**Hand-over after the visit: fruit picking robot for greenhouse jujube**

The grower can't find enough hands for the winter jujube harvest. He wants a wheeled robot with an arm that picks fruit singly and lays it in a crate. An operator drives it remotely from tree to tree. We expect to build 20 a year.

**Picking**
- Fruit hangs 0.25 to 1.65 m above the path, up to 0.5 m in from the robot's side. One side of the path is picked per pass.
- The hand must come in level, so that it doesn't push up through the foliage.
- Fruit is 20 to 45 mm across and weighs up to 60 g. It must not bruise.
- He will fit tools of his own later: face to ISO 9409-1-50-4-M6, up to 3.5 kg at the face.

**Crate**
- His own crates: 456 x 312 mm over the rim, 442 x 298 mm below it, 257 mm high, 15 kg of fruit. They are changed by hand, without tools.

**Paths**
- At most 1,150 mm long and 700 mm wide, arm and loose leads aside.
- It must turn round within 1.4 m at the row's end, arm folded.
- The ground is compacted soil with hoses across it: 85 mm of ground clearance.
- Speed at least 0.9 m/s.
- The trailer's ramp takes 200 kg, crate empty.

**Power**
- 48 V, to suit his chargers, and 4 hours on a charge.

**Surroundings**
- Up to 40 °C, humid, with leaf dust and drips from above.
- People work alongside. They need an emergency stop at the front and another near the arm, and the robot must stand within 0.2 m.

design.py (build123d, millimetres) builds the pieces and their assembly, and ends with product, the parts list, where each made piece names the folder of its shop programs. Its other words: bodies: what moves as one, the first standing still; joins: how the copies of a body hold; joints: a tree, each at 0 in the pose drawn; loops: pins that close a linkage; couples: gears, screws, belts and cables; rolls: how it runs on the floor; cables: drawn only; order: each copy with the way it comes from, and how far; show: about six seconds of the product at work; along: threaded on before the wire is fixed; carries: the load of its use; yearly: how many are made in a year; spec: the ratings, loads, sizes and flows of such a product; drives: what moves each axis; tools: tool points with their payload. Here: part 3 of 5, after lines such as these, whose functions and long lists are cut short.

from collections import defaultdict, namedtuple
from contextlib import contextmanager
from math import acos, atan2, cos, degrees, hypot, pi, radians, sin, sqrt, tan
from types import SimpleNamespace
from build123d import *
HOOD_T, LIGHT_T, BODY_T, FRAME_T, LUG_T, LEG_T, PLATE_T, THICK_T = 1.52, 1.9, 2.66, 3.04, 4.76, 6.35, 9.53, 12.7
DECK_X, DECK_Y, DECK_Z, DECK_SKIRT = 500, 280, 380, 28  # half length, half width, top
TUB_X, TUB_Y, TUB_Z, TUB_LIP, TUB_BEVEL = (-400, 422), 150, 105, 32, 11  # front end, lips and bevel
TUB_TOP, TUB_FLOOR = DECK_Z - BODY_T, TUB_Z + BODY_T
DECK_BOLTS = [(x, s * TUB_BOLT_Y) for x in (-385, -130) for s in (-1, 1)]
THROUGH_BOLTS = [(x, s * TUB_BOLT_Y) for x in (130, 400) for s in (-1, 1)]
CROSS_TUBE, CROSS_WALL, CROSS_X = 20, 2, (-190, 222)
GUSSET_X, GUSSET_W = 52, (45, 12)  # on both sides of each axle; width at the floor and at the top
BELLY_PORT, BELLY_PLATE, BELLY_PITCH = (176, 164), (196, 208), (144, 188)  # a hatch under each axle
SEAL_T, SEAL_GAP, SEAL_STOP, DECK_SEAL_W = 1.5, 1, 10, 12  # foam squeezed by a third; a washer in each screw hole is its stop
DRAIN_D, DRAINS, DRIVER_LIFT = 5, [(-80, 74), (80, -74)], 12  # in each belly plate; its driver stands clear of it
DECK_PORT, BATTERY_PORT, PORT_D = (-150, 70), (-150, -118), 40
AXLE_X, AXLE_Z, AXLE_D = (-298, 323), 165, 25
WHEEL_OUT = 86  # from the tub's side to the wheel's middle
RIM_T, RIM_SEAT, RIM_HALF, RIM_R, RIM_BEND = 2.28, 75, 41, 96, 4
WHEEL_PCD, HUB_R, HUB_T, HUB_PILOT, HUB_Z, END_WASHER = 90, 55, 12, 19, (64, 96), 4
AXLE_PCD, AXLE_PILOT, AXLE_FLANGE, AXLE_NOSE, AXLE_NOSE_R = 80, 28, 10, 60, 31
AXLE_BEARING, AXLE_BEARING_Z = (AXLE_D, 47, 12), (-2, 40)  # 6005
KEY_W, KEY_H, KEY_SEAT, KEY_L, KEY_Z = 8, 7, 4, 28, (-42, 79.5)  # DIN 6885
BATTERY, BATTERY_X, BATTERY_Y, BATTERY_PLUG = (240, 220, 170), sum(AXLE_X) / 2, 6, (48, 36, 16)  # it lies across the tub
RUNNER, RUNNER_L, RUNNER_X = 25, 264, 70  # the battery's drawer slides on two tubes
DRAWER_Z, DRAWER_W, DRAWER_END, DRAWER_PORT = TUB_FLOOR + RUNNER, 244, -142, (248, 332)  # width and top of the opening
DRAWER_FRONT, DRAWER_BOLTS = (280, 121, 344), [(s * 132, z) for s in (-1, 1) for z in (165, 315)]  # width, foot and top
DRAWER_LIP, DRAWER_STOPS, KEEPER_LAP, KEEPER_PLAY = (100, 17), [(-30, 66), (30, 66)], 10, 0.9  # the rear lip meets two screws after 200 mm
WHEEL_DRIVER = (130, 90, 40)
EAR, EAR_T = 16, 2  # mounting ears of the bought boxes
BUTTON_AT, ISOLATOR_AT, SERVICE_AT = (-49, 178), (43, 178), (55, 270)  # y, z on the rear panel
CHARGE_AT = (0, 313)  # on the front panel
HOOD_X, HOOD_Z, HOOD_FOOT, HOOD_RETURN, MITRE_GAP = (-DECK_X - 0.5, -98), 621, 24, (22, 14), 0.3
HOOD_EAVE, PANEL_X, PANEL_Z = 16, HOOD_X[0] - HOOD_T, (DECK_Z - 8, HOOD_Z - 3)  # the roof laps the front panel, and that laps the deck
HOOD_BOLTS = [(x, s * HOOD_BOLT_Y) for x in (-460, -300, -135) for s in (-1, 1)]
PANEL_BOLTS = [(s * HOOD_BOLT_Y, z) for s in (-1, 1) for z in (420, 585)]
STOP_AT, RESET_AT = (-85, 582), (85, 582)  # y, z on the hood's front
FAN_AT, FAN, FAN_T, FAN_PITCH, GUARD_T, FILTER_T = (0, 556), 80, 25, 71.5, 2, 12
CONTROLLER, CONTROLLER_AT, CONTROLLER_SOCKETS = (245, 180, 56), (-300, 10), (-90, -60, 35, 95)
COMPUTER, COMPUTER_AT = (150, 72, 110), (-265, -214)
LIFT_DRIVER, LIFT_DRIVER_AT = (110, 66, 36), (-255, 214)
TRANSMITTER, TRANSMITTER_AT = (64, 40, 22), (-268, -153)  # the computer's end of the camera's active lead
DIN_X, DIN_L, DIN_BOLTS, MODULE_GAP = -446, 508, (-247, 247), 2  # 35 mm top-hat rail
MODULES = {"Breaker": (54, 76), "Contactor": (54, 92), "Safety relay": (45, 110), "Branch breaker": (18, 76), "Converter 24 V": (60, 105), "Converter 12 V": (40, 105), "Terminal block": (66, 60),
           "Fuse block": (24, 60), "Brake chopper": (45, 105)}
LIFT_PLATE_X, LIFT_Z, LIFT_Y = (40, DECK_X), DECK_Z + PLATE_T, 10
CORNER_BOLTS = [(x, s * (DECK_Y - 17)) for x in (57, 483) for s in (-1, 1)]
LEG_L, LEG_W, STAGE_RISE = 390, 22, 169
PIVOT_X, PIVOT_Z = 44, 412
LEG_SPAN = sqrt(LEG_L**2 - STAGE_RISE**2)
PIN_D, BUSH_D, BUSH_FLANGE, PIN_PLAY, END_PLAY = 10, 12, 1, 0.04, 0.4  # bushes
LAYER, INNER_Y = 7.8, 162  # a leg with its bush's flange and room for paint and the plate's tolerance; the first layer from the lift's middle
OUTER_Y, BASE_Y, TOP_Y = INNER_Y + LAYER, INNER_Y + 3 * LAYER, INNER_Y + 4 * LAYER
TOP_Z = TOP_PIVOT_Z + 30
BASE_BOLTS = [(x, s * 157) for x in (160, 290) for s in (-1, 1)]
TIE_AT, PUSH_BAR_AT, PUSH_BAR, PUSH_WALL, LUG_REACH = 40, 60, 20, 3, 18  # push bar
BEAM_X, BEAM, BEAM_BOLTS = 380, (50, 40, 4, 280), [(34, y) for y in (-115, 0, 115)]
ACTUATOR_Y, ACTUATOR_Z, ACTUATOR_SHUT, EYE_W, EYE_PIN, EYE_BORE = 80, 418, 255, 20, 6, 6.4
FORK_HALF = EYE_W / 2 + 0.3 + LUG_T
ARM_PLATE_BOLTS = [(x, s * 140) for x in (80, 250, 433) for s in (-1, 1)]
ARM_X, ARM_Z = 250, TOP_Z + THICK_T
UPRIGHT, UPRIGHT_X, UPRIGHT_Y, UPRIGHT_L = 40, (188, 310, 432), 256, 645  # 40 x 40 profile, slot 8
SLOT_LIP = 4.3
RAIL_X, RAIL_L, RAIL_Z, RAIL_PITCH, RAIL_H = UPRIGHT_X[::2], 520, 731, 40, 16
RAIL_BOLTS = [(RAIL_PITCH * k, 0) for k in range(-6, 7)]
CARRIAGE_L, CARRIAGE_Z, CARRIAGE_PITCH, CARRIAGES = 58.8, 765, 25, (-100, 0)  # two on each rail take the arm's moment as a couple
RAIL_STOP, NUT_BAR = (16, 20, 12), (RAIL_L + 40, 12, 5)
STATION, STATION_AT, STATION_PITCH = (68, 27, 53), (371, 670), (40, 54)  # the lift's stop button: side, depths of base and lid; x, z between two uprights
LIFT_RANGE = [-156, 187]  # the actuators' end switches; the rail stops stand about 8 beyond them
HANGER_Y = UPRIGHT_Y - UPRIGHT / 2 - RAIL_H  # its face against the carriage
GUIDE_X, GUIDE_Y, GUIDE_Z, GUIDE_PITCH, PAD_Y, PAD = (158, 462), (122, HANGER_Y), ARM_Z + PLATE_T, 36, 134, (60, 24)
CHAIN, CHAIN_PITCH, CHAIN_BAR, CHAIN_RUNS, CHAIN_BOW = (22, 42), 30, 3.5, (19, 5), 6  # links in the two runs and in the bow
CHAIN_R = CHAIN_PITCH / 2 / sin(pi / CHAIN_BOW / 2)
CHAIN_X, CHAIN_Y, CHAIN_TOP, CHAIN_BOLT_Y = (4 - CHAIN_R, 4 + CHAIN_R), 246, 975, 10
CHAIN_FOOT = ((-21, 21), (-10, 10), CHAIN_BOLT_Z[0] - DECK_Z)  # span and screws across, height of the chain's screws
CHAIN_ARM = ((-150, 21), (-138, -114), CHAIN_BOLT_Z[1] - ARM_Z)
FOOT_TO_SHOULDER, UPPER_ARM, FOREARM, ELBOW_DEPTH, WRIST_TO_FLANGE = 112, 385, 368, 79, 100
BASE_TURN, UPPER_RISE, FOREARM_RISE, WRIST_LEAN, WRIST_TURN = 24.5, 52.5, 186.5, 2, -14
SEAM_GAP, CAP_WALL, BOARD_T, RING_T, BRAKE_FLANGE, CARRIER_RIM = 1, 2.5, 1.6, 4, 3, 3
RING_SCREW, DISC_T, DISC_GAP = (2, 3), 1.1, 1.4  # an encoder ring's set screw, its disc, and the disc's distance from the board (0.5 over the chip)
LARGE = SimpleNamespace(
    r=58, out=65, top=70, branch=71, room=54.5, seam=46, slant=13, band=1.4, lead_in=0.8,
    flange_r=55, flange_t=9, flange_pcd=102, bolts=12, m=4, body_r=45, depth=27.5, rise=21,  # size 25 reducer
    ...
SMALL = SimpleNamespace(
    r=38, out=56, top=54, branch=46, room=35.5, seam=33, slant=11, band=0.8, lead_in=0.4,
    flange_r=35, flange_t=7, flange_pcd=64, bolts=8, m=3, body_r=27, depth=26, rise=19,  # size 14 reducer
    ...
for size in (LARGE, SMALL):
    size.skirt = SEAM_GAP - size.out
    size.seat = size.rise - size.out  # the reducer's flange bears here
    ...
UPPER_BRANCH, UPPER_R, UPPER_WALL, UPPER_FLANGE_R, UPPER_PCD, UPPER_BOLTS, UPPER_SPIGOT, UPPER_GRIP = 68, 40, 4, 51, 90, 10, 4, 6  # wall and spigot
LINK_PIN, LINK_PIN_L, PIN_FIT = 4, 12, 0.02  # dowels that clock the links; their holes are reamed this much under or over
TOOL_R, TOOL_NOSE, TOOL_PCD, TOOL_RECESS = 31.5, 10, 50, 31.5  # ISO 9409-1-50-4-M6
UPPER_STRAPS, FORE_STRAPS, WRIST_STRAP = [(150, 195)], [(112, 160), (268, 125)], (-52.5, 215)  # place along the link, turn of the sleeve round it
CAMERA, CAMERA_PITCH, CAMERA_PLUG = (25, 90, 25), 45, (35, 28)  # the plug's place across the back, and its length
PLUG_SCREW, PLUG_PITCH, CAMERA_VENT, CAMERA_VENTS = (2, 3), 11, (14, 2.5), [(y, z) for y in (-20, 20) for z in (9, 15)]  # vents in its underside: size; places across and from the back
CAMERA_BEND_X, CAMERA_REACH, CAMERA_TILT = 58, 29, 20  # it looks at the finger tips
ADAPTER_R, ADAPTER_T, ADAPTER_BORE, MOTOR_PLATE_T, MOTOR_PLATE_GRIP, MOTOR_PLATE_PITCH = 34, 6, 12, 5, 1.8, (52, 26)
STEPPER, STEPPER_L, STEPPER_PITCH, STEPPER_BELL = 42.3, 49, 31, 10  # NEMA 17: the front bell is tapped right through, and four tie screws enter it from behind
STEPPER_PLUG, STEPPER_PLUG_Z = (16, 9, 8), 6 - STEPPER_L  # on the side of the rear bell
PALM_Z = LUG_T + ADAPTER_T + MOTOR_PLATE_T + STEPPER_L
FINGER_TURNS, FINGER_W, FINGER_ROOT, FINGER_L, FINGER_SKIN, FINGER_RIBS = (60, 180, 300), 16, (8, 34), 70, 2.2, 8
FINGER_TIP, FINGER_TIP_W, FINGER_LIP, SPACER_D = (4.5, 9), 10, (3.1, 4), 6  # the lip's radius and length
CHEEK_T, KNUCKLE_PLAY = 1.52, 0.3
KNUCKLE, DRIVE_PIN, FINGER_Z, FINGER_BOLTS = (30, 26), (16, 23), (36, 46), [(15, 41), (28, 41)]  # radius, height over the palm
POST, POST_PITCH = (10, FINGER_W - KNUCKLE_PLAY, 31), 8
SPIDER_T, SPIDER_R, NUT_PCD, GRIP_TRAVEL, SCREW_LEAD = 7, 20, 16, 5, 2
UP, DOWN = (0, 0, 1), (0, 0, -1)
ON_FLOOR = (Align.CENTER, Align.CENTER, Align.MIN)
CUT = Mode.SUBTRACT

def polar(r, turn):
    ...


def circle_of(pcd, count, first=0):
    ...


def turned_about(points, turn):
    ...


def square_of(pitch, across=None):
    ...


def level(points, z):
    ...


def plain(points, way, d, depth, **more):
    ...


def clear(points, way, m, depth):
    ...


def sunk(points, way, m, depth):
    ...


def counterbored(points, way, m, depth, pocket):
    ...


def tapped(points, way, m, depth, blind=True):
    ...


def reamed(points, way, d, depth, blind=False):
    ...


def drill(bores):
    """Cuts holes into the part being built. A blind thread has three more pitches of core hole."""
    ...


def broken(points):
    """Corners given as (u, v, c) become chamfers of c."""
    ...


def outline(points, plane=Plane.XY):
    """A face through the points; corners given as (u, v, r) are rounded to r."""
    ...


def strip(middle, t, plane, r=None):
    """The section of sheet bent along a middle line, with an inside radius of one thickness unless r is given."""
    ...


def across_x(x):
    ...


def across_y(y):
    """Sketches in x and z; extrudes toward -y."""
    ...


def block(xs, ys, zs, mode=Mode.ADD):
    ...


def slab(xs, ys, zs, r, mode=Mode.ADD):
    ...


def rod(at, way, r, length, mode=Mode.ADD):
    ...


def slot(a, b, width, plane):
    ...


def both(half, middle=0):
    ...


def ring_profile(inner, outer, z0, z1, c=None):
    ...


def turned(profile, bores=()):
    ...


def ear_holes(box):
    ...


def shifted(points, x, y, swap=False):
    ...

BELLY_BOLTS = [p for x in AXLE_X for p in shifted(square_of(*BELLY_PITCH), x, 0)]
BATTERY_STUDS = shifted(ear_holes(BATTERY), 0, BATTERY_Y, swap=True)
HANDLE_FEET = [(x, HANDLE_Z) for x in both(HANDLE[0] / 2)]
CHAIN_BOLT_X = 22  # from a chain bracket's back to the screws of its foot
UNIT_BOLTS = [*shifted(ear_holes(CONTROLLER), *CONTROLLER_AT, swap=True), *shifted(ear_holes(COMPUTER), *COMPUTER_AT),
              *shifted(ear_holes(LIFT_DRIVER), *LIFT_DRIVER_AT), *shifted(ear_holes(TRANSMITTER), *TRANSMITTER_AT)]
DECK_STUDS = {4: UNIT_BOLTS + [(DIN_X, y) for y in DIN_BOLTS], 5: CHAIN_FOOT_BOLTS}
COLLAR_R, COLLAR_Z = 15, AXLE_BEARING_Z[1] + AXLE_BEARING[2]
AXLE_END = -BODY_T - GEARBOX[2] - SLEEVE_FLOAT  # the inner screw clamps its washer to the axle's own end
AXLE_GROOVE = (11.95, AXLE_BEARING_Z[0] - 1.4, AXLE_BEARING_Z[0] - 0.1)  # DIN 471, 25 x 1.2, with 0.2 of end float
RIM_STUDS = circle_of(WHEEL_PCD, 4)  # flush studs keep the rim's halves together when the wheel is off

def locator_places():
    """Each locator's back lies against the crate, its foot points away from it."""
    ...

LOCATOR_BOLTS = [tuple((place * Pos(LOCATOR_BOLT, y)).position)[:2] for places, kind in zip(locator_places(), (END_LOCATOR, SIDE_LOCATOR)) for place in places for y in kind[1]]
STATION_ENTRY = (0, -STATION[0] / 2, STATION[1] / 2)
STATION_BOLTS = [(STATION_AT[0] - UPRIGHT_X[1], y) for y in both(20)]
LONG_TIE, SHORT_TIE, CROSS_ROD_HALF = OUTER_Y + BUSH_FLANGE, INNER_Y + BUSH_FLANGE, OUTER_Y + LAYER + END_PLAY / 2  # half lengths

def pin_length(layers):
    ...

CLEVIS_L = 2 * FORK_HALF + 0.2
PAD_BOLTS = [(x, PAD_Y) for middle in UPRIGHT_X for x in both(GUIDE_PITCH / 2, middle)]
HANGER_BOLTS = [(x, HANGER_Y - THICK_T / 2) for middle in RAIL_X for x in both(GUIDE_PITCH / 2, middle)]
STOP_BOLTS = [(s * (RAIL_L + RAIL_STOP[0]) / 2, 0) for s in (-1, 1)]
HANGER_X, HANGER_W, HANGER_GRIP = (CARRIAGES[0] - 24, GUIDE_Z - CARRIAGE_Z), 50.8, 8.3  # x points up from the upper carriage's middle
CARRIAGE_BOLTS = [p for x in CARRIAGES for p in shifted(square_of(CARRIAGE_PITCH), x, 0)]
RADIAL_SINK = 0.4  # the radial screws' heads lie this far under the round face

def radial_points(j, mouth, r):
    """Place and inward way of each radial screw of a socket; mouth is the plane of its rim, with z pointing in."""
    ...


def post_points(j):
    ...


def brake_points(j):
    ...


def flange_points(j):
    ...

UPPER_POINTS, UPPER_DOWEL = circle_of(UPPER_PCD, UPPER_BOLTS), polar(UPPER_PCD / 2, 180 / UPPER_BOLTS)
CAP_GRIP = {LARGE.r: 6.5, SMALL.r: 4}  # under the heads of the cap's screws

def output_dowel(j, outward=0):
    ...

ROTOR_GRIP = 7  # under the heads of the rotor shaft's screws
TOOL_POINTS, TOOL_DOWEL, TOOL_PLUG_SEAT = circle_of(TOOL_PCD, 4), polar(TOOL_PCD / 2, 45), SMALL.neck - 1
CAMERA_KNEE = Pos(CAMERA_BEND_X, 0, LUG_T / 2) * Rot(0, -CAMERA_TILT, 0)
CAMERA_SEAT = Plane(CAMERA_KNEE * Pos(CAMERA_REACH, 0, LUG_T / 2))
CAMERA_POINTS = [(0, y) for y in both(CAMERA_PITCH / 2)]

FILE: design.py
CAMERA_BRACKET_HOLES = reamed([(*TOOL_DOWEL, LUG_T)], DOWN, 6.02, LUG_T) + clear([CAMERA_SEAT.from_local_coords(p) for p in CAMERA_POINTS], -CAMERA_SEAT.z_dir, 3, LUG_T)


def make_camera_bracket():
    stem, bar, end = 10, (9, CAMERA_PITCH / 2 + 7), (CAMERA_KNEE * Pos(CAMERA_REACH, 0, 0)).position
    with BuildPart() as bracket:
        Cylinder(ADAPTER_R, LUG_T, align=ON_FLOOR)
        extrude(strip([(0, LUG_T / 2), (CAMERA_BEND_X, LUG_T / 2), (end.X, end.Z)], LUG_T, across_y(stem), 6.5), 2 * stem)
        extrude(outline(ring_profile(*both(bar[0]), *both(bar[1]), 4), CAMERA_SEAT), -LUG_T)
        Hole(TOOL_RECESS / 2 + 0.2)
        drill(clear(level(TOOL_POINTS, 0), UP, 6, LUG_T) + CAMERA_BRACKET_HOLES)
    return bracket.part


PLUG_POINTS = [(x, CAMERA_PLUG[0], 0) for x in both(PLUG_PITCH / 2)]
CAMERA_HOLES = tapped(level(CAMERA_POINTS, 0), UP, 3, 4) + tapped(PLUG_POINTS, UP, PLUG_SCREW[0], PLUG_SCREW[1] + 1)


def camera_outline(z, less=0):
    high, wide, _ = CAMERA
    return slot((0, (high - wide) / 2), (0, (wide - high) / 2), high - less, Plane.XY.offset(z))


def make_camera():
    with BuildPart() as camera:
        extrude(camera_outline(0), CAMERA[2] - 1)
        fillet(camera.edges().group_by(Axis.Z)[0], 3)
        for y, z in CAMERA_VENTS:
            block(both(1, -CAMERA[0] / 2), both(CAMERA_VENT[0] / 2, y), both(CAMERA_VENT[1] / 2, z), CUT)
        drill(CAMERA_HOLES)
    return camera.part


def make_camera_glass():
    with BuildPart() as glass:
        extrude(camera_outline(CAMERA[2] - 1, 3), 1)
        drill(plain([(0, y, CAMERA[2]) for y in (-32, -17, 4, 33)], DOWN, 9, 0.5, blind=True))
    return glass.part


def make_camera_plug():
    """The active lead's USB plug, which two thumb screws lock to the camera's back, with a moulded strain relief."""
    with BuildPart() as plug:
        slab(both(8), both(4, CAMERA_PLUG[0]), (-16, 0), 2)
        rod((0, CAMERA_PLUG[0], 0), DOWN, 3, CAMERA_PLUG[1])
        for at in PLUG_POINTS:
            rod(at, DOWN, 2, 20)
            rod(at, UP, PLUG_SCREW[0] / 2, PLUG_SCREW[1])
    return plug.part


ADAPTER = [(ADAPTER_BORE, -LUG_T - 4, 0.5), (TOOL_RECESS / 2 - 0.02, -LUG_T - 4, 0.5), (TOOL_RECESS / 2 - 0.02, 0), *ring_profile(ADAPTER_BORE, ADAPTER_R, 0, ADAPTER_T, 0.5)[1:]]
ADAPTER_HOLES = sunk(level(TOOL_POINTS, ADAPTER_T), DOWN, 6, ADAPTER_T) + tapped(level(square_of(*MOTOR_PLATE_PITCH), ADAPTER_T), DOWN, 3, ADAPTER_T, blind=False)
MOTOR_PLATE = [(9, -2, 0.5), (ADAPTER_BORE - 0.02, -2, 0.5), (ADAPTER_BORE - 0.02, 0), *ring_profile(9, ADAPTER_R, 0, MOTOR_PLATE_T, 0.5)[1:]]
MOTOR_PLATE_HOLES = [*counterbored(level(square_of(STEPPER_PITCH), 0), UP, 3, MOTOR_PLATE_T, MOTOR_PLATE_T - MOTOR_PLATE_GRIP),
                     *clear(level(square_of(*MOTOR_PLATE_PITCH), 0), UP, 3, MOTOR_PLATE_T)]


def make_adapter():
    return turned(ADAPTER, ADAPTER_HOLES)


def make_motor_plate():
    return turned(MOTOR_PLATE, MOTOR_PLATE_HOLES)


STEPPER_HOLES = tapped(level(square_of(STEPPER_PITCH), 0), DOWN, 3, STEPPER_BELL, blind=False)


def make_stepper():
    """Its front face lies at z = 0, with the closed-loop driver behind the motor."""
    with BuildPart() as motor:
        for z0, z1, corner in ((-STEPPER_L, -36, 3), (-36, -34, 6), (-34, -26, 3), (-26, -STEPPER_BELL, 5), (-STEPPER_BELL, 0, 3)):
            extrude(outline(broken([(*p, corner) for p in circle_of(STEPPER * sqrt(2), 4, 45)]), Plane.XY.offset(z0)), z1 - z0)
        Cylinder(11, 2, align=ON_FLOOR)
        rod((0, 0, 2), DOWN, 4.05, 32, CUT)
        drill(STEPPER_HOLES + clear(level(square_of(STEPPER_PITCH), -STEPPER_L), UP, 3, STEPPER_L - STEPPER_BELL - 0.3))
    return motor.part


def make_gripper_plug():
    wide, out, thick = STEPPER_PLUG
    with BuildPart() as plug:
        block(both(wide / 2), (STEPPER / 2, STEPPER / 2 + out), both(thick / 2, STEPPER_PLUG_Z))
        block(both(2), (STEPPER / 2, STEPPER / 2 + out - 2), (STEPPER_PLUG_Z, STEPPER_PLUG_Z + thick / 2 + 1.5))  # latch
    return plug.part


LEAD_SCREW_L = 35


def make_lead_screw():
    return turned(ring_profile(0, 4, -29.9, LEAD_SCREW_L, 0.5))


NUT_POINTS = [polar(NUT_PCD / 2, turn) for turn in FINGER_TURNS]
LEAD_NUT_HOLES = tapped(level(NUT_POINTS, 0), DOWN, 3, 3.5, blind=False)


def make_lead_nut():
    return turned([(4, -10), (5.1, -10), (5.1, -3.5), (11, -3.5), (11, 0), (4, 0)], LEAD_NUT_HOLES)


POST_POINTS = [(KNUCKLE[0], y) for y in both(POST_PITCH / 2)]


def make_palm():
    with BuildPart() as palm:
        Cylinder(27, FRAME_T, align=ON_FLOOR)
        tab = [(0, -9), (KNUCKLE[0] + 6, -9, 2), (KNUCKLE[0] + 6, 9, 2), (0, 9)]
        extrude([outline(turned_about(tab, turn)) for turn in FINGER_TURNS], FRAME_T)
        Hole(11.2)
        drill(clear(level(square_of(STEPPER_PITCH) + [p for turn in FINGER_TURNS for p in turned_about(POST_POINTS, turn)], 0), UP, 3, FRAME_T))
    return palm.part


FINGER_POST_HOLES = tapped(level(POST_POINTS, 0), UP, 3, 8.5) + reamed([(KNUCKLE[0], POST[1] / 2, KNUCKLE[1])], (0, -1, 0), 2.98, POST[1])


def make_finger_post():
    with BuildPart() as post:
        block(both(POST[0] / 2, KNUCKLE[0]), both(POST[1] / 2), (0, POST[2]))
        drill(FINGER_POST_HOLES)
    return post.part


SPIDER = [p for turn in FINGER_TURNS for p in turned_about([(SPIDER_R, -POST[1] / 2, 1), (SPIDER_R, POST[1] / 2, 1), (POST[1] / 2 / sqrt(3), POST[1] / 2, 6)], turn)]
SPIDER_HOLES = [
    *plain([(0, 0, SPIDER_T)], DOWN, 9, SPIDER_T), *clear(level(NUT_POINTS, SPIDER_T), DOWN, 3, SPIDER_T),
    *(b for turn in FINGER_TURNS for b in reamed(level(turned_about([(DRIVE_PIN[0], POST[1] / 2)], turn), SPIDER_T / 2), (*polar(1, turn - 90), 0), 2.98, POST[1]))]


def make_spider():
    with BuildPart() as spider:
        extrude(outline(SPIDER), SPIDER_T)
        drill(SPIDER_HOLES)
    return spider.part


CHEEK_HOLES = plain([(*KNUCKLE, CHEEK_T)], DOWN, 3.1, CHEEK_T)


def make_cheek():
    """Lies flat: x is the radius from the tool's axis, y the height over the palm."""
    with BuildPart() as cheek:
        extrude(outline([(10.5, DRIVE_PIN[1] - 5, 3), (21, DRIVE_PIN[1] - 5, 3), (36, KNUCKLE[1] - 5, 4), (34, FINGER_Z[1], 3), (10.5, FINGER_Z[1], 3)]), CHEEK_T)
        extrude(slot((DRIVE_PIN[0] - 1, DRIVE_PIN[1]), (DRIVE_PIN[0] + 1, DRIVE_PIN[1]), 3.2, Plane.XY), CHEEK_T, mode=CUT)
        drill(clear(level(FINGER_BOLTS, 0), UP, 3, CHEEK_T) + CHEEK_HOLES)
    return cheek.part


FINGER_HOLES = plain(level(FINGER_BOLTS, FINGER_W), DOWN, SPACER_D, FINGER_W)


def make_finger():
    """A ribbed wedge that wraps round the fruit, with a lip that closes behind it; it lies flat like the cheek."""
    root, tip, pitch = FINGER_Z[1], FINGER_Z[1] + FINGER_L, 7.6

    def flank(side, rise, skin=FINGER_SKIN):
        return FINGER_ROOT[side] + (FINGER_TIP[side] - FINGER_ROOT[side]) * rise / FINGER_L + skin * (1 - 2 * side), root + rise, 0.6

    with BuildPart() as finger:
        extrude(outline([(FINGER_ROOT[0], FINGER_Z[0], 1), (FINGER_ROOT[1], FINGER_Z[0], 1), (FINGER_ROOT[1], root), (FINGER_TIP[1], tip, 1), (FINGER_LIP[0], tip, 0.6),
                         (FINGER_LIP[0], tip - FINGER_LIP[1] / 2, 0.6), flank(0, FINGER_L - FINGER_LIP[1], 0), (FINGER_ROOT[0], root, 20)]), FINGER_W)
        for low in (1 + pitch * k for k in range(FINGER_RIBS)):
            high = low + pitch - FINGER_SKIN
            extrude(outline([flank(0, low), flank(1, low + 1.5), flank(1, high + 1.5), flank(0, high)]), FINGER_W, mode=CUT)
        for side, narrow in zip((0, FINGER_W), both(FINGER_TIP_W / 2, FINGER_W / 2)):
            extrude(outline([(root, side), (tip, side), (tip, narrow)], Plane.YZ), FINGER_ROOT[1], mode=CUT)
        drill(FINGER_HOLES)
    return finger.part


# ================================================================ where each copy lies, and how it gets there
# Every screw without a lock nut is set with thread locker, and the joints' bus leads are threaded with their plugs on
PLACES, BODIES = defaultdict(list), defaultdict(list, chassis=[])
JOINS, JOINTS, LOOPS, COUPLES, DRIVES, ORDER = [], [], [], [], [], []
BENCHES = [ORDER]
FLIP = Rot(180, 0, 0)
STAGE = Rot(0, 0, -90)  # sizes run with x from the crate to the lift; the robot stands with its lift toward -y


def way_of(frame, local=UP):
    return tuple((frame * Pos(local)).position - frame.position)


def point_of(frame, local=(0, 0, 0)):
    return tuple((frame * Pos(local)).position)


def frame_at(origin, x, z):
    return Plane(origin, x_dir=x, z_dir=z).location


def staged(v):
    return point_of(STAGE, tuple(v))


def place(piece, where, body):
    PLACES[piece].append(STAGE * where)
    BODIES[body].append(name := f"{piece}-{len(PLACES[piece])}")
    return name


def put(names, way=None, travel=None, path=None, **more):
    moves = {"from": staged(way), "travel": travel} if way else {"path": [staged(move) for move in path]} if path else {}
    BENCHES[-1].append({"put": list(names), **moves, **more})

def fit(piece, where, body, way=None, travel=60, **more):
    put([name := place(piece, where, body)], way, travel, **more)
    return name


def fit_all(piece, places, body, travel=40, then=None):
    """Screws, nuts and washers: each comes down its own axis, parallel ones in one step; then is their way in from outside."""
    names, steps = [place(piece, where, body) for where in places], defaultdict(list)
    for name, where in zip(names, places):
        steps[tuple(round(v, 5) + 0.0 for v in way_of(where))].append(name)
    for way, together in steps.items():
        put(together, **({"path": [Vector(way) * travel, then]} if then else {"way": way, "travel": travel}))
    return names


def fit_studs(piece, places, body):
    """Clinch studs are pressed through from the sheet's far face."""
    put(names := [place(piece, where, body) for where in places], way_of(places[0], DOWN), 40)
    return names


def on(frame, points, z, flip=False):
    return [frame * Pos(x, y, z) * (FLIP if flip else Pos()) for x, y in points]


def join(kind, first, *others):
    JOINS.extend([other, first, kind] for other in others)


@contextmanager
def group(name, way=None, travel=None, **more):
    BENCHES.append([])
    yield
    ORDER.append({"group": name, "steps": BENCHES.pop()})
    put(["@" + name], way, travel, **more)


def joint(name, kind, parent, child, at, axis, limits=None, **more):
    JOINTS.append({"name": name, "type": kind, "on": parent, "moves": child, "at": staged(at), "axis": staged(axis), **({"range": limits} if limits else {}), **more})


def loop(first, second, at, axis, slot_way=None):
    LOOPS.append({"between": [first, second], "at": staged(at), "axis": staged(axis), **({"type": "slot", "along": staged(slot_way)} if slot_way else {})})


def drive(name, by, rated, peak, speed):
    DRIVES.append({"joint": name, "by": by, "rated": rated, "peak": peak, "speed": speed, "brake": True})  # lift and gripper hold by self-locking screws


WORLD = Pos()
WHEELS = {f"{end} {side}": frame_at((x, s * TUB_Y, AXLE_Z), (-s, 0, 0), (0, s, 0)) for end, x in zip(("front", "rear"), AXLE_X) for side, s in (("left", -1), ("right", 1))}
REAR_PANEL, HOOD_FRONT = across_x(TUB_X[1]).location, across_x(PANEL_X).location
CONTROLLER_PLACE = Pos(*CONTROLLER_AT, DECK_Z) * Rot(0, 0, 90)
RAIL_ROW = ("Fuse block", "Branch breaker", "Breaker", "Contactor", "Contactor", "Safety relay", "Converter 24 V", "Converter 12 V", "Terminal block", "Brake chopper")
RAIL_PITCHES = [MODULES[piece][0] + MODULE_GAP for piece in RAIL_ROW]
RAIL_MODULES = [(piece, sum(RAIL_PITCHES[:k]) + (RAIL_PITCHES[k] - sum(RAIL_PITCHES)) / 2, MODULES[piece]) for k, piece in enumerate(RAIL_ROW)]


def fit_axle(name, frame):
    body, out, back = name + " wheel", way_of(frame), way_of(frame, DOWN)

    def bearing(z, way):
        rings = [place("Axle bearing outer ring", frame * Pos(0, 0, z), "chassis"), place("Axle bearing inner ring", frame * Pos(0, 0, z), body)]
        put(rings, way, 80)
        return rings

    with group(name + " axle", out, 90):
        case = fit("Axle housing", frame, "chassis")
        outer = bearing(AXLE_BEARING_Z[1], out)
        seal = fit("Axle seal", frame * Pos(0, 0, COLLAR_Z + 0.5), "chassis", out)
        axle = fit("Axle", frame, body, out, 140)
        inner = bearing(AXLE_BEARING_Z[0], back)
        join("snap", axle, fit("Axle circlip", frame * Pos(0, 0, AXLE_GROOVE[1] + 0.05), body, back, 70))
        join("press", axle, outer[1], inner[1], *(fit("Key", frame * Pos(0, 0, z), body, way_of(frame, (1, 0, 0)), 30) for z in KEY_Z))
        join("press", case, outer[0], inner[0], seal)
    motor = [place("Gearmotor", frame * Pos(0, 0, -BODY_T), "chassis"), place("Gearmotor sleeve", frame * Pos(0, 0, -BODY_T), body)]
    put(motor, path=[way_of(frame, (0, 0, AXLE_END - 1)), (0, 0, 300)])
    for piece, z in (("Hub washer", 0), ("Cap screw M8x20", END_WASHER)):
        fit_all(piece, on(frame, [(0, 0)], AXLE_END - z, flip=True), body, 25, then=(0, 0, 300))
    fit_all("Cap screw M6x25", on(frame, circle_of(AXLE_PCD, 4, 45), AXLE_FLANGE), "chassis")
    joint(body, "hinge", "chassis", body, point_of(frame), (0, 1, 0))
    drive(body, motor, 70, 100, 350)


def fit_wheel(name, frame):
    body, out, middle = name + " wheel", way_of(frame), frame * Pos(0, 0, WHEEL_OUT)
    fit("Hub", frame, body, out)
    fit("Hub washer", frame * Pos(0, 0, HUB_Z[1]), body, out)
    fit("Cap screw M8x20", frame * Pos(0, 0, HUB_Z[1] + END_WASHER), body, out)
    with group(name + " tyre", out, 120):
        rim = fit("Outer rim half", middle, body)
        join("press", rim, *fit_studs("Clinch stud M6x15", on(middle, RIM_STUDS, RIM_T, flip=True), body))
        tyre = place("Tyre", middle * (FLIP if "right" in name else WORLD), body)  # the lugs point one way on both sides
        put([tyre, place("Inner tube", middle, body)], way_of(frame, DOWN), 120)
        fit_all("Inner rim half", [middle * FLIP], body, 80)
        fit_all("Lock nut M6", on(middle, RIM_STUDS, -RIM_T, flip=True), body, 80)
    fit_all("Washer M10", on(middle, circle_of(WHEEL_PCD, 4, 45), RIM_T), body, 70)
    fit_all("Hexagon bolt M10x20", on(middle, circle_of(WHEEL_PCD, 4, 45), RIM_T + 2), body, 70)
    return [body, tyre]


def fit_gasket(piece, face, hatch, bolts, path=((0, 0, 40),)):
    """It is stuck to the hatch, and grips the washers in its holes."""
    join("glue", hatch, fit(piece, face, "chassis", path=path))
    fit_all("Washer M5", on(face, bolts, 0), "chassis")


def fit_chassis():
    tub = fit("Tub", WORLD, "chassis")
    for x in CROSS_X:  # MIG welds
        join("weld", tub, fit("Cross tube", Pos(x, 0, TUB_TOP - 18) * Rot(90, 0, 0), "chassis", UP))
    for piece, x, s in (("Front panel", TUB_X[0] - BODY_T, -1), ("Rear panel", TUB_X[1], 1)):
        join("weld", tub, panel := fit(piece, across_x(x).location, "chassis", (s, 0, 0)))
        join("weld", panel, fit("Kick strip", across_x(x + s * BODY_T).location, "chassis", (s, 0, 0)))
    for x in AXLE_X:
        for turn in (0, 180):
            ribs = [place("Gusset", Pos(x, 0, 0) * Rot(0, 0, turn) * across_x(at - BODY_T / 2).location, "chassis") for at in both(GUSSET_X)]
            put(ribs, path=[(*polar(20, turn - 90), 0), (0, 0, 280)])
            join("weld", tub, *ribs)
    for x in both(RUNNER_X, BATTERY_X):
        join("weld", tub, fit("Runner", Pos(x, 0, DRAWER_Z - RUNNER / 2) * Rot(90, 0, 0), "chassis", UP, 280))
    for turn in (0, 180):
        join("weld", tub, fit("Drawer keeper", Pos(BATTERY_X, 0, 0) * Rot(0, 0, turn), "chassis", UP, 280))
    side = Pos(BATTERY_X, 0, 0) * across_y(TUB_Y).location
    join("press", tub, *fit_all("Clinch nut M6", on(WORLD, DECK_BOLTS, TUB_TOP - BODY_T, flip=True), "chassis"))
    join("press", tub, *fit_all("Clinch nut M5", on(side, DRAWER_BOLTS, BODY_T), "chassis", then=(0, 0, 240)))
    join("press", tub, *fit_all("Clinch nut M6", on(Pos(BATTERY_X, 0, 0), DRAWER_STOPS, TUB_FLOOR), "chassis", 280))
    join("press", tub, *fit_all("Clinch nut M5", on(WORLD, BELLY_BOLTS, TUB_FLOOR), "chassis", 280))
    for name, frame in WHEELS.items():
        fit_axle(name, frame)
    for end, x in zip(("front", "rear"), AXLE_X):
        floor = Pos(x, 0, TUB_Z - SEAL_GAP - BODY_T)
        with group(end + " belly plate", DOWN, 70):
            hatch = fit("Belly plate", floor, "chassis")
            join("press", hatch, *fit_studs("Clinch standoff M4x12", on(floor, ear_holes(WHEEL_DRIVER), 0), "chassis"))
            fit_gasket("Belly gasket", floor * Pos(0, 0, BODY_T), hatch, square_of(*BELLY_PITCH))
            fit("Wheel driver", floor * Pos(0, 0, DRIVER_LIFT), "chassis", UP)
            fit_all("Button screw M4x10", on(floor, ear_holes(WHEEL_DRIVER), DRIVER_LIFT + EAR_T), "chassis", 60)
    fit_all("Button screw M5x10", on(WORLD, BELLY_BOLTS, TUB_Z - SEAL_GAP - BODY_T, flip=True), "chassis")
    front = across_x(TUB_X[0]).location
    fit_all("Charging socket", on(front, [CHARGE_AT], -BODY_T, flip=True), "chassis")
    fit_all("Panel nut M22", on(front, [CHARGE_AT], 0), "chassis", 30, then=(0, 0, 120))
    for piece, at, back in (("Power button", BUTTON_AT, 46), ("Isolator", ISOLATOR_AT, 46), ("Service socket", SERVICE_AT, 28)):
        fit_all(piece, on(REAR_PANEL, [at], BODY_T), "chassis", 60)
        fit("Panel nut M22", REAR_PANEL * Pos(*at) * FLIP, "chassis", path=[(-back, 0, 0), (0, 0, 260)])
    with group("deck", UP, 80):
        deck = fit("Deck", WORLD, "chassis")
        join("press", deck, *fit_all("Clinch nut M6", on(WORLD, CORNER_BOLTS, TUB_TOP, flip=True), "chassis"))
        for m, points in DECK_STUDS.items():
            join("press", deck, *fit_studs(f"Clinch stud M{m}x12", on(WORLD, points, TUB_TOP), "chassis"))
        join("snap", deck, *fit_all("Grommet", on(WORLD, [DECK_PORT, BATTERY_PORT], DECK_Z), "chassis"))
        join("glue", deck, *fit_all("Deck seal", on(WORLD, [(TUB_X[0] - BODY_T / 2, 0), (TUB_X[1] + BODY_T / 2, 0)], TUB_TOP, flip=True), "chassis"))
    fit_all("Button screw M6x12", on(WORLD, DECK_BOLTS, DECK_Z), "chassis")


def fit_battery():
    """The drawer comes out between the wheels of the far side; with its two stop screws undone it lifts right out."""
    middle, floor = Pos(BATTERY_X, 0, 0), DRAWER_Z + BODY_T
    inner = middle * across_y(TUB_Y + SEAL_GAP).location
    outer = inner * Rot(0, 180, 0)
    with group("battery drawer", path=[(0, 280, 0), (0, 0, 20), (0, 200, 0)]):
        front = fit("Drawer front", outer, "chassis")
        join("weld", front, drawer := fit("Battery drawer", middle, "chassis", (0, -1, 0)))
        fit_gasket("Drawer gasket", inner, front, DRAWER_BOLTS, path=[(0, -200, 0), (0, 0, -30), (0, -120, 0)])
        fit_all("Drawer handle", [outer * Pos(0, 0, BODY_T)], "chassis")
        fit_all("Button screw M5x10", on(inner, HANDLE_FEET, 0), "chassis")
        join("press", drawer, *fit_studs("Clinch stud M5x12", on(middle, BATTERY_STUDS, DRAWER_Z), "chassis"))
        across = middle * Pos(0, BATTERY_Y, floor) * Rot(0, 0, 90)
        join("press", fit("Battery", across, "chassis", UP, 220), fit("Battery plug", across, "chassis", (0, -1, 0), 30))  # its sprung contacts grip
        fit_all("Lock nut M5", on(middle, BATTERY_STUDS, floor + EAR_T), "chassis", 220)
    fit_all("Button screw M5x10", on(outer, DRAWER_BOLTS, BODY_T), "chassis")
    fit_all("Cap screw M6x20", on(middle, DRAWER_STOPS, TUB_Z, flip=True), "chassis")


def fit_hood():
    put([place(piece, CONTROLLER_PLACE, "chassis") for piece in ("Arm controller", "Arm controller face")], UP, 80)
    fit("Computer", Pos(*COMPUTER_AT, DECK_Z), "chassis", UP)
    fit("Lift controller", Pos(*LIFT_DRIVER_AT, DECK_Z), "chassis", UP)
    fit("Camera transmitter", Pos(*TRANSMITTER_AT, DECK_Z), "chassis", UP, 130)
    fit_all("Lock nut M4", on(WORLD, UNIT_BOLTS, DECK_Z + EAR_T), "chassis", 130)
    with group("switchgear", UP, 130):
        rail = fit("Top hat rail", Pos(DIN_X, 0, DECK_Z), "chassis")
        join("clamp", rail, *(fit(piece, Pos(DIN_X, y, DECK_Z), "chassis", (0, 1, 0), DIN_L) for piece, y, _ in RAIL_MODULES))  # each clips on and off from the front
    fit_all("Lock nut M4", on(WORLD, [(DIN_X, y) for y in DIN_BOLTS], DECK_Z + 1), "chassis", 130)
    with group("hood", UP, 150):
        hood = fit("Hood", WORLD, "chassis")
        for side, inward in enumerate((1, -1)):
            join("press", hood, *fit_all("Clinch nut M5", on(WORLD, HOOD_BOLTS[side::2], DECK_Z + HOOD_T), "chassis", 40, then=(0, 100 * inward, -80)))
        join("press", hood, *fit_all("Clinch nut M4", on(HOOD_FRONT, PANEL_BOLTS, 2 * HOOD_T), "chassis"))
        join("press", hood, *fit_studs("Clinch stud M4x12", on(WORLD, LOCATOR_BOLTS, HOOD_Z - HOOD_T), "chassis"))  # pressed in with sealant, they leave no hole in the roof
        join("glue", hood, fit("Hood seal", HOOD_FRONT * Pos(0, 0, -SEAL_GAP), "chassis", DOWN, 260))
        for piece, places in zip(("End locator", "Side locator"), locator_places()):
            fit_all(piece, places, "chassis")
        fit_all("Lock nut M4", on(WORLD, LOCATOR_BOLTS, HOOD_Z + LIGHT_T), "chassis")
    fit_all("Button screw M5x8", on(WORLD, HOOD_BOLTS, TUB_TOP, flip=True), "chassis")
    with group("hood front", path=[(0, 0, -HOOD_EAVE), (-80, 0, 0)]):  # it is offered up low, and pushed up behind the eave
        fit("Hood front", HOOD_FRONT, "chassis")
        put([place(piece, HOOD_FRONT * Pos(STOP_AT) * FLIP, "chassis") for piece in ("Stop button body", "Stop button head")], (-1, 0, 0), 60)
        fit_all("Reset button", on(HOOD_FRONT, [RESET_AT], 0, flip=True), "chassis")
        fit_all("Panel nut M22", on(HOOD_FRONT, [STOP_AT, RESET_AT], HOOD_T), "chassis", 60)
        fan = HOOD_FRONT * Pos(*FAN_AT, HOOD_T)
        fit_all("Fan", [fan], "chassis")
        fit_all("Fan guard", [fan * Pos(0, 0, FAN_T)], "chassis")
        fit_all("Fan filter", [HOOD_FRONT * Pos(FAN_AT) * Rot(0, 180, 0)], "chassis")
        fit_all("Cap screw M4x40", on(fan, square_of(FAN_PITCH), -HOOD_T - 2 * GUARD_T, flip=True), "chassis")
        fit_all("Lock nut M4", on(fan, square_of(FAN_PITCH), FAN_T + GUARD_T), "chassis")
    fit_all("Button screw M4x6", on(HOOD_FRONT, PANEL_BOLTS, 0, flip=True), "chassis")


def knot(stage, share):
    """A point of the scissors: stage 0 at the base, 2 at the top; share 0 at the pivots, 1 at the rollers."""
    return PIVOT_X + share * LEG_SPAN, LIFT_Y, PIVOT_Z + stage * STAGE_RISE


def leg_frame(start, end):
    return frame_at(start, Vector(end) - Vector(start), (0, -1, 0))


LEGS = {"lower outer legs": leg_frame(knot(0, 0), knot(1, 1)), "lower inner legs": leg_frame(knot(1, 0), knot(0, 1)),
        "upper outer legs": leg_frame(knot(1, 0), knot(2, 1)), "upper inner legs": leg_frame(knot(2, 0), knot(1, 1))}
ACTUATOR_FOOT = Vector(BEAM_X - LUG_REACH, LIFT_Y, ACTUATOR_Z)
ACTUATOR_EYE = Vector(point_of(LEGS["upper outer legs"], (PUSH_BAR_AT + PUSH_BAR / 2 + LUG_REACH, 0, 0)))
ACTUATOR_L = (ACTUATOR_EYE - ACTUATOR_FOOT).length
ACTUATORS = [frame_at(ACTUATOR_FOOT + (0, s * ACTUATOR_Y, 0), Vector(0, -s, 0).cross(ACTUATOR_EYE - ACTUATOR_FOOT), ACTUATOR_EYE - ACTUATOR_FOOT) for s in (-1, 1)]


def sides(at, y, inward=False):
    """A frame on each side of the lift, y from its middle, with z pointing outward."""
    return [Pos(at) * Pos(0, s * y, 0) * Rot(90 * s * (1 if inward else -1), 0, 0) for s in (-1, 1)]


def fit_pin_ends(frames, body, then=None):
    fit_all("Pin washer", frames, body, 20, then)
    fit_all("Button screw M6x10", [frame * Pos(0, 0, 1.6) for frame in frames], body, 20, then)


def fit_pins(piece, at, y, layers, body, then=None):
    pins = fit_all(piece, sides(at, y), body)
    fit_pin_ends(sides(at, y - pin_length(layers), inward=True), body, then)
    return pins


def fit_spacers(piece, frame, at, y, body):
    spacers = fit_all(piece, sides(at, y - FRAME_T, inward=True), body)
    join("weld", frame, *spacers)  # 2 mm TIG fillets all round, then reamed in line with the walls
    return spacers


def press_pivots(pins, frame, spacers):
    for pin, spacer in zip(pins, spacers):
        join("press", frame, pin)
        join("press", spacer, pin)


def fit_forks(frame, bar, body, way):
    offsets = [y + s * (FORK_HALF - LUG_T / 2) for y in both(ACTUATOR_Y) for s in (-1, 1)]
    join("weld", bar, *(fit("Lug", frame * Pos(0, 0, z), body, way) for z in offsets))  # TIG welds


def fit_clevis_pins(at, body):
    pins = fit_all("Clevis pin", sides(at, ACTUATOR_Y + FORK_HALF), body, 40, then=(0, 0, 400))
    for pin, frame in zip(pins, sides(at, ACTUATOR_Y + FORK_HALF - CLEVIS_L - 0.72)):
        join("snap", pin, fit("E clip", frame, body, (-1, 0, 0), 12))


def fit_legs(body):
    frame, y = LEGS[body], OUTER_Y if "outer" in body else INNER_Y
    with group(body, UP, 260):
        if body == "upper outer legs":
            bar = fit("Push bar", frame * Pos(PUSH_BAR_AT, 0, 0), body)
            fit_forks(frame * Pos(PUSH_BAR_AT + PUSH_BAR / 2, 0, 0), bar, body, way_of(frame, (1, 0, 0)))
            join("weld", bar, *(fit("Drive leg", frame * Pos(0, 0, s * (y + BUSH_FLANGE + LEG_T / 2)), body, (0, -s, 0)) for s in (-1, 1)))
        else:
            fit("Long tie" if "outer" in body else "Short tie", frame * Pos(TIE_AT, 0, 0), body)
            for s in (-1, 1):
                fit("Scissor leg", frame * Pos(0, 0, s * (y + BUSH_FLANGE + LEG_T / 2)), body, (0, -s, 0))
            fit_all("Button screw M6x16", sides(point_of(frame, (TIE_AT, 0, 0)), y + BUSH_FLANGE + LEG_T), body)
        pair = [name for name in BODIES[body] if " leg-" in name][::-1]
        for x in (0, LEG_L / 2, LEG_L):
            for name, bush in zip(pair, fit_all("Bush", sides(point_of(frame, (x, 0, 0)), y + BUSH_FLANGE, inward=True), body, 20)):
                join("press", name, bush)


def fit_guide(x):
    frame = frame_at((x, UPRIGHT_Y - UPRIGHT / 2, RAIL_Z), UP, (0, -1, 0))
    rider = frame * Pos(CARRIAGE_Z - RAIL_Z, 0, 0)
    with group(f"guide at {x}", (0, 1, 0), 90):
        fit("Upright", Pos(x, UPRIGHT_Y, LIFT_Z), "chassis")
        fit("Nut bar", frame * Pos(0, 0, -SLOT_LIP - NUT_BAR[2] / 2), "chassis", UP, 600)
        fit_all("Guide rail", [frame], "chassis")
        fit_all("Cap screw M3x16", on(frame, RAIL_BOLTS, 5.5), "chassis")
        for along in CARRIAGES:
            fit("Guide carriage", rider * Pos(along, 0, 0), "platform", UP, 320 - along)
        fit_all("Rail stop", on(frame, STOP_BOLTS, 0), "chassis")
        fit_all("Cap screw M3x16", on(frame, STOP_BOLTS, 5.5), "chassis")
        fit_all("Hanger", [rider * Pos(0, 0, RAIL_H)], "platform")
        fit_all("Cap screw M3x12", on(rider, CARRIAGE_BOLTS, RAIL_H + HANGER_GRIP), "platform")


def fit_stop_station():
    """It hangs on the middle upright and faces outward, within reach of anyone at the scissors or the arm's foot."""
    frame = frame_at((STATION_AT[0], UPRIGHT_Y - UPRIGHT / 2, STATION_AT[1]), (-1, 0, 0), (0, 1, 0))
    with group("middle upright", (0, 1, 0), 90):
        fit("Upright", Pos(UPRIGHT_X[1], UPRIGHT_Y, LIFT_Z), "chassis")
        for where in on(frame, STATION_BOLTS, SLOT_LIP):
            fit("Slot nut", where, "chassis", UP, 420)
        fit("Station plate", frame * Pos(0, 0, -FRAME_T), "chassis", (0, -1, 0))
        fit_all("Button screw M6x12", on(frame, STATION_BOLTS, -FRAME_T, flip=True), "chassis")
        put([place("Stop station", frame, "chassis"), place("Stop station head", frame * Pos(0, 0, STATION[2]), "chassis")], (0, 1, 0), 60)
        fit_all("Button screw M4x10", on(frame, square_of(*STATION_PITCH), -FRAME_T, flip=True), "chassis")
        fit_all("Cable gland", [frame * Pos(STATION_ENTRY) * Rot(90, 0, 0)], "chassis")


def fit_lift():
    middle, across = Pos(0, LIFT_Y, 0), (0, 1, 0)
    with group("lift", UP, 60):
        fit("Lift plate", Pos(0, 0, DECK_Z), "chassis")
        with group("lift base", UP, 60):
            base = fit("Lift base", middle, "chassis")
            spacers = fit_spacers("Short spacer", base, knot(0, 0), BASE_Y, "chassis")
        fit_all("Button screw M6x12", on(middle, BASE_BOLTS, LIFT_Z + FRAME_T), "chassis")
        with group("actuator beam", UP, 60):
            beam = fit("Actuator beam", Pos(BEAM_X, LIFT_Y, LIFT_Z), "chassis")
            fit_forks(frame_at((BEAM_X, LIFT_Y, ACTUATOR_Z), (-1, 0, 0), across), beam, "chassis", (-1, 0, 0))
        fit_all("Cap screw M8x12", on(Pos(BEAM_X, LIFT_Y, LIFT_Z), BEAM_BOLTS, BEAM[2]), "chassis")
        fit_legs("lower outer legs")
        press_pivots(fit_pins("Base pin", knot(0, 0), BASE_Y, 2, "chassis"), base, spacers)
        for frame in sides(knot(0, 1), OUTER_Y):
            fit("Roller", frame, "lower inner legs", path=[way_of(frame, (0, 0, -25)), (0, 0, 260)])
        fit_legs("lower inner legs")
        fit_pins("Roller pin", knot(0, 1), BASE_Y + 0.1, 3, "lower inner legs")
        fit_pins("Short pin", knot(0.5, 0.5), OUTER_Y + LAYER, 2, "lower outer legs")
        for frame in ACTUATORS:
            actuator = [place("Actuator", frame, "actuators"), place("Actuator rod", frame * Pos(0, 0, ACTUATOR_L), "actuator rods")]
            put(actuator, UP, 260)
        fit_clevis_pins(ACTUATOR_FOOT, "chassis")
        fit_legs("upper outer legs")
        fit_clevis_pins(ACTUATOR_EYE, "upper outer legs")
        fit_legs("upper inner legs")
        for share, body in ((0, "upper outer legs"), (1, "lower outer legs")):
            fit("Cross rod", Pos(knot(1, share)) * Rot(90, 0, 0), body, (0, -1, 0), 2 * TOP_Y)
            fit_pin_ends(sides(knot(1, share), CROSS_ROD_HALF), body)
        fit_pins("Short pin", knot(1.5, 0.5), OUTER_Y + LAYER, 2, "upper outer legs")
        with group("lift top", UP, 70):
            top = fit("Lift top", middle, "platform")
            spacers = fit_spacers("Long spacer", top, knot(2, 0), TOP_Y, "platform")
            join("press", top, *fit_all("Clinch nut M6", on(middle, ARM_PLATE_BOLTS, TOP_Z - FRAME_T, flip=True), "platform"))
            for frame in sides(knot(2, 1), OUTER_Y + LAYER):
                fit("Roller", frame, "upper outer legs", path=[way_of(frame, (0, 0, -25)), (0, 0, -60)])
        press_pivots(fit_pins("Long pin", knot(2, 0), TOP_Y, 4, "platform", then=(-80, 0, -80)), top, spacers)
        fit_pins("Roller pin", knot(2, 1), TOP_Y + 0.1, 3, "upper outer legs", then=(140, 0, -80))
        fit("Arm plate", Pos(0, 0, TOP_Z), "platform", UP)
        fit_all("Cap screw M6x16", on(middle, ARM_PLATE_BOLTS, ARM_Z - 7), "platform")
        for x in RAIL_X:
            fit_guide(x)
        fit_stop_station()
        fit("Top tie", Pos(0, UPRIGHT_Y, LIFT_Z + UPRIGHT_L), "chassis", UP)
        ends = [(x, UPRIGHT_Y) for x in UPRIGHT_X]
        fit_all("Countersunk screw M8x25", on(WORLD, ends, DECK_Z, flip=True) + on(WORLD, ends, LIFT_Z + UPRIGHT_L + PLATE_T), "chassis")
        fit_all("Guide pad", on(WORLD, [(x, PAD_Y) for x in UPRIGHT_X], ARM_Z), "platform")
        fit("Guide plate", Pos(0, 0, GUIDE_Z), "platform", (0, -1, 0), 120)
        fit_all("Cap screw M6x30", on(WORLD, PAD_BOLTS, GUIDE_Z + PLATE_T), "platform")
        fit_all("Cap screw M6x20", on(WORLD, HANGER_BOLTS, GUIDE_Z + PLATE_T), "platform")
    fit_all("Countersunk screw M6x20", on(WORLD, CORNER_BOLTS, LIFT_Z), "chassis")
    fit_all("Cap screw M6x14", on(WORLD, THROUGH_BOLTS, TUB_TOP - BODY_T, flip=True), "chassis")
    joint("lift", "slide", "chassis", "platform", (RAIL_X[0], HANGER_Y + 8, CARRIAGE_Z), UP, LIFT_RANGE)
    joint("base pivot", "hinge", "chassis", "lower outer legs", knot(0, 0), across)
    joint("lower crossing", "hinge", "lower outer legs", "lower inner legs", knot(0.5, 0.5), across)
    joint("front knee", "hinge", "lower inner legs", "upper outer legs", knot(1, 0), across)
    joint("rear knee", "hinge", "lower outer legs", "upper inner legs", knot(1, 1), across)
    joint("actuator foot", "hinge", "chassis", "actuators", tuple(ACTUATOR_FOOT), across)
    joint("actuator stroke", "slide", "actuators", "actuator rods", point_of(ACTUATORS[0], (0, 0, 200)), way_of(ACTUATORS[0]))
    loop("upper outer legs", "upper inner legs", knot(1.5, 0.5), across)
    loop("platform", "upper inner legs", knot(2, 0), across)
    loop("chassis", "lower inner legs", knot(0, 1), across, (1, 0, 0))
    loop("platform", "upper outer legs", knot(2, 1), across, (1, 0, 0))
    loop("actuator rods", "upper outer legs", ACTUATOR_EYE, across)
    drive("lift", actuator, 700, 750, 14)


CHAIN_PINS = [Vector(x, CHAIN_Y, z) for x, z in (
    *((CHAIN_X[0], CHAIN_TOP - CHAIN_PITCH * k) for k in range(CHAIN_RUNS[0], 0, -1)),
    *shifted([polar(CHAIN_R, 180 - 180 * k / CHAIN_BOW) for k in range(CHAIN_BOW)], CHAIN_X[0] + CHAIN_R, CHAIN_TOP),
    *((CHAIN_X[1], CHAIN_TOP - CHAIN_PITCH * k) for k in range(CHAIN_RUNS[1] + 1)))]
CHAIN_FREE = CHAIN_BOW + 6  # the links that pass through the bow as the lift moves
CHAIN_BODIES = ["chassis"] * (CHAIN_RUNS[0] - 3) + [f"chain link {k + 1}" for k in range(CHAIN_FREE)] + ["platform"] * (CHAIN_RUNS[1] - 3)
CHAIN_ROLLED = {f"chain link {k}": bend for k, bend in ((4, -15), (5, -30), (6, -30), (7, -15), (10, 15), (11, 30), (12, 30))}


def fit_chain():
    backs, across = [Pos(x + CHAIN[0] / 2, CHAIN_Y, z) for x, z in zip(CHAIN_X, (DECK_Z, ARM_Z))], (0, 1, 0)
    ends = list(zip(backs, ("Chain foot", "Chain arm"), (CHAIN_FOOT, CHAIN_ARM), ("chassis", "platform")))
    for back, piece, kind, body in ends:
        fit(piece, back, body, UP)
        fit_all("Lock nut M5" if body == "chassis" else "Button screw M5x12", on(back, [(CHAIN_BOLT_X, y) for y in kind[1]], BODY_T), body)
    before = None
    for k, (pin, following, body) in enumerate(zip(CHAIN_PINS, CHAIN_PINS[1:], CHAIN_BODIES)):
        piece = "Chain link" if 0 < k < len(CHAIN_BODIES) - 1 else "Chain end link"
        link = fit(piece, frame_at(pin, Vector(across).cross(following - pin), following - pin), body, in_place="opened")
        if k and body == CHAIN_BODIES[k - 1]:
            join("linked", before, link)  # the straight runs hinge too, but never bend
        elif body == "platform":
            loop(CHAIN_BODIES[k - 1], body, pin, across)
        elif k:
            joint(body, "hinge", CHAIN_BODIES[k - 1], body, pin, across, [-30, 30], limp=True)  # a link bends only between straight and 30 degrees
        before = link
    for back, _, kind, body in ends:
        fit_all("Button screw M4x6", [back * Pos(BODY_T, y, kind[2]) * Rot(0, 90, 0) for y in both(CHAIN_BOLT_Y)], body, 20, then=(0, 90, 0))


def arm_frames():
    up = Vector(UP)
    along, out = Vector(polar(1, BASE_TURN)), Vector(polar(1, BASE_TURN - 90))
    upper, fore, level_way, plumb = (along * cos(radians(a)) + up * sin(radians(a)) for a in (UPPER_RISE, FOREARM_RISE, WRIST_LEAN, WRIST_LEAN + 90))
    tool = out * sin(radians(WRIST_TURN)) - level_way * cos(radians(WRIST_TURN))
    offset, wrist_step = out * (LARGE.branch + LARGE.out), SMALL.branch + SMALL.out
    shoulder = Vector(ARM_X, LIFT_Y, ARM_Z + FOOT_TO_SHOULDER)
    elbow = shoulder + upper * UPPER_ARM
    wrist = elbow + out * (LARGE.branch - ELBOW_DEPTH) + fore * FOREARM
    hand = wrist + (out - plumb) * wrist_step
    return (frame_at(shoulder, out, up), frame_at(shoulder + offset, upper, out), frame_at(elbow + offset, -upper, out),
            frame_at(wrist, -fore, -out), frame_at(wrist + out * wrist_step, -out, plumb), frame_at(hand, plumb, -tool),
            frame_at(wrist - fore * FOREARM, fore, out), frame_at(hand + tool * WRIST_TO_FLANGE, plumb, tool))


J1, J2, J3, J4, J5, J6, ELBOW, TOOL = arm_frames()
ARM_JOINTS = [(LARGE, J1, "shoulder"), (LARGE, J2, "upper arm"), (LARGE, J3, "upper arm"), (SMALL, J4, "forearm"), (SMALL, J5, "first wrist"), (SMALL, J6, "second wrist")]
FOOT, ALONG_X = Pos(ARM_X, LIFT_Y, ARM_Z), frame_at((0, 0, 0), UP, (1, 0, 0))
PALM, CUFF = TOOL * Pos(0, 0, PALM_Z + FRAME_T), J4 * Pos(0, 0, WRIST_STRAP[0]) * Rot(0, 0, WRIST_STRAP[1])
COUPLER_PLACE = J2 * ALONG_X * Pos(*polar(UPPER_R + 45, 215), 265)
JOINT_SCREWS = {  # reducer flange, output flange, rotor shaft, board, cap, socket
    "Large": ("Cap screw M4x16", "Cap screw M4x14", "Cap screw M3x12", "Cap screw M3x6", "Cap screw M3x12", "Countersunk screw M4x16"),
    "Small": ("Cap screw M3x12", "Flange screw M3x10", "Cap screw M2.5x12", "Cap screw M2.5x6", "Cap screw M2.5x10", "Countersunk screw M3x10")}
# Held torque, peak torque and speed. Through 100 to 1 at 70 %, the motors give 133 and 35 N m without a pause; the reducers bear
# 140 and 14 N m on average and 204 and 36 at peaks (87 and 10 N m are their loads for 10000 hours at 2000 rpm)
JOINT_DRIVES = {"Large": (120, 190, 144), "Small": (10, 28, 180)}


def fit_socket(size, mouth, band, body):
    """The radial screws of the socket with that mouth, and the band that covers them."""
    j = LARGE if size == "Large" else SMALL
    fit_all(JOINT_SCREWS[size][5], [Plane(at, z_dir=-Vector(way)).location for at, way in radial_points(j, Plane(mouth), j.neck - RADIAL_SINK)], body, 20)
    join("press", band, fit(size + " joint band", mouth, body, in_place="opened"))  # it is stretched on

def build_joint(name, size, casting, frame, body, output_body, mouth, limits, turns_output):
    """Puts a joint together on the bench. Its output is clocked to the socket that will take it."""
    j, screws, rotor = LARGE if size == "Large" else SMALL, JOINT_SCREWS[size], name + " rotor"
    rear, front, output = way_of(frame), way_of(frame, DOWN), mouth * FLIP * Pos(0, 0, j.out)

    def fit_ring(piece, owner, z, seat):
        fit(f"{size} {piece}", frame, owner, rear)
        fit_all("Set screw M2x3", [frame * Pos(0, seat + RING_SCREW[1], z + RING_T / 2) * Rot(-90, 0, 0)], owner, 9, then=way_of(frame, (0, 0, 60)))

    case = fit(casting, frame, body)
    join("glue", case, stator := fit(size + " stator", frame, body, front if j.from_front else rear, 90))
    with group(name + " reducer", front, 130):
        reducer = [place(f"{size} reducer case", frame, body), place(f"{size} reducer output", output, output_body), place(f"{size} wave generator", frame, rotor)]
        put(reducer)
        join("press", reducer[1], *fit_all("Dowel {}x{}".format(*j.dowel), on(output, [output_dowel(j)], j.dowel[1] / 2 - j.out, flip=True), output_body))
        shaft = fit(size + " rotor shaft", frame, rotor, rear)
        fit_all(screws[2], on(frame, circle_of(j.input_pcd, 4), j.input_z + ROTOR_GRIP), rotor, 70)
        join("glue", shaft, magnets := fit(size + " rotor", frame, rotor, rear, 70))
    fit_all(screws[0], on(frame, flange_points(j), j.seat - j.flange_t, flip=True), body)
    with group(name + " output", front, 140):
        flange = fit(size + " output flange", output, output_body)
        join("press", flange, fit(size + " cable tube", output, output_body, front, 150))
    fit_all(screws[1], on(output, circle_of(j.output_pcd, j.bolts), -j.out - j.web, flip=True), output_body)
    fit(size + " carrier", frame, body, rear)
    rings = [place(f"{size} rotor bearing {ring} ring", frame * Pos(0, 0, j.bearing_z), owner) for ring, owner in (("outer", body), ("inner", rotor))]
    put(rings, rear, 60)
    join("press", shaft, rings[1])
    fit_all(size + " cap post", on(frame, post_points(j), j.deck + CARRIER_RIM), body, 60)
    put([place(size + " brake", frame, body), place(size + " brake disc", frame, rotor)], rear, 60)
    fit_all(size + " board post", on(frame, brake_points(j), j.brake_z + BRAKE_FLANGE), body, 60)
    fit_ring("motor encoder ring", rotor, j.ring_z, j.flat)
    fit(size + " driver board", frame * Pos(0, 0, j.board_z), body, rear)
    fit(size + " tube bush", frame * Pos(0, 0, j.board_z), body, rear)
    fit_all(screws[3], on(frame, brake_points(j), j.board_z + BOARD_T), body)
    fit_ring("output encoder ring", output_body, j.output_ring_z, j.tube[1])
    joint(name, "hinge", *((body, output_body) if turns_output else (output_body, body)), point_of(frame, (0, 0, j.seat - j.flange_t)), rear, limits)
    joint(rotor, "hinge", body, rotor, point_of(frame), rear)
    COUPLES.append({"follows": rotor, "drive": name, "ratio": -100 if turns_output else 100, "between": [reducer[2], reducer[1]], "unit": True})
    drive(name, [stator, magnets], *JOINT_DRIVES[size])
    return case


def fit_cap(j, frame, body):
    size = "Large" if j is LARGE else "Small"
    fit(size + " cap gasket", frame * Pos(0, 0, j.seam) * Rot(0, -j.slant, 0), body, way_of(frame))
    fit(size + " cap", frame, body, way_of(frame))
    fit_all(JOINT_SCREWS[size][4], on(frame, post_points(j), j.post_top + CAP_GRIP[j.r]), body)


def fit_collar(frame, case):
    """It is screwed on before the tube is there, so a straight driver reaches its screws."""
    seat = frame * Pos(UPPER_BRANCH, 0, 0) * ALONG_X
    join("press", case, *fit_all("Dowel 4x12", on(seat, [UPPER_DOWEL], -LINK_PIN_L / 2), "upper arm"))
    collar = fit("Upper collar", seat, "upper arm", way_of(seat))
    fit_all("Cap screw M4x12", on(seat, UPPER_POINTS, UPPER_GRIP), "upper arm")
    return collar


def fit_cross_pins(frame, x, r, socket, body):
    """They clock a spigot and hold it while its epoxy sets."""
    join("press", socket, *fit_all("Dowel 4x12", [frame * Pos(x, s * (r - LINK_PIN_L), 0) * Rot(-90 * s, 0, 0) for s in (-1, 1)], body, 16))
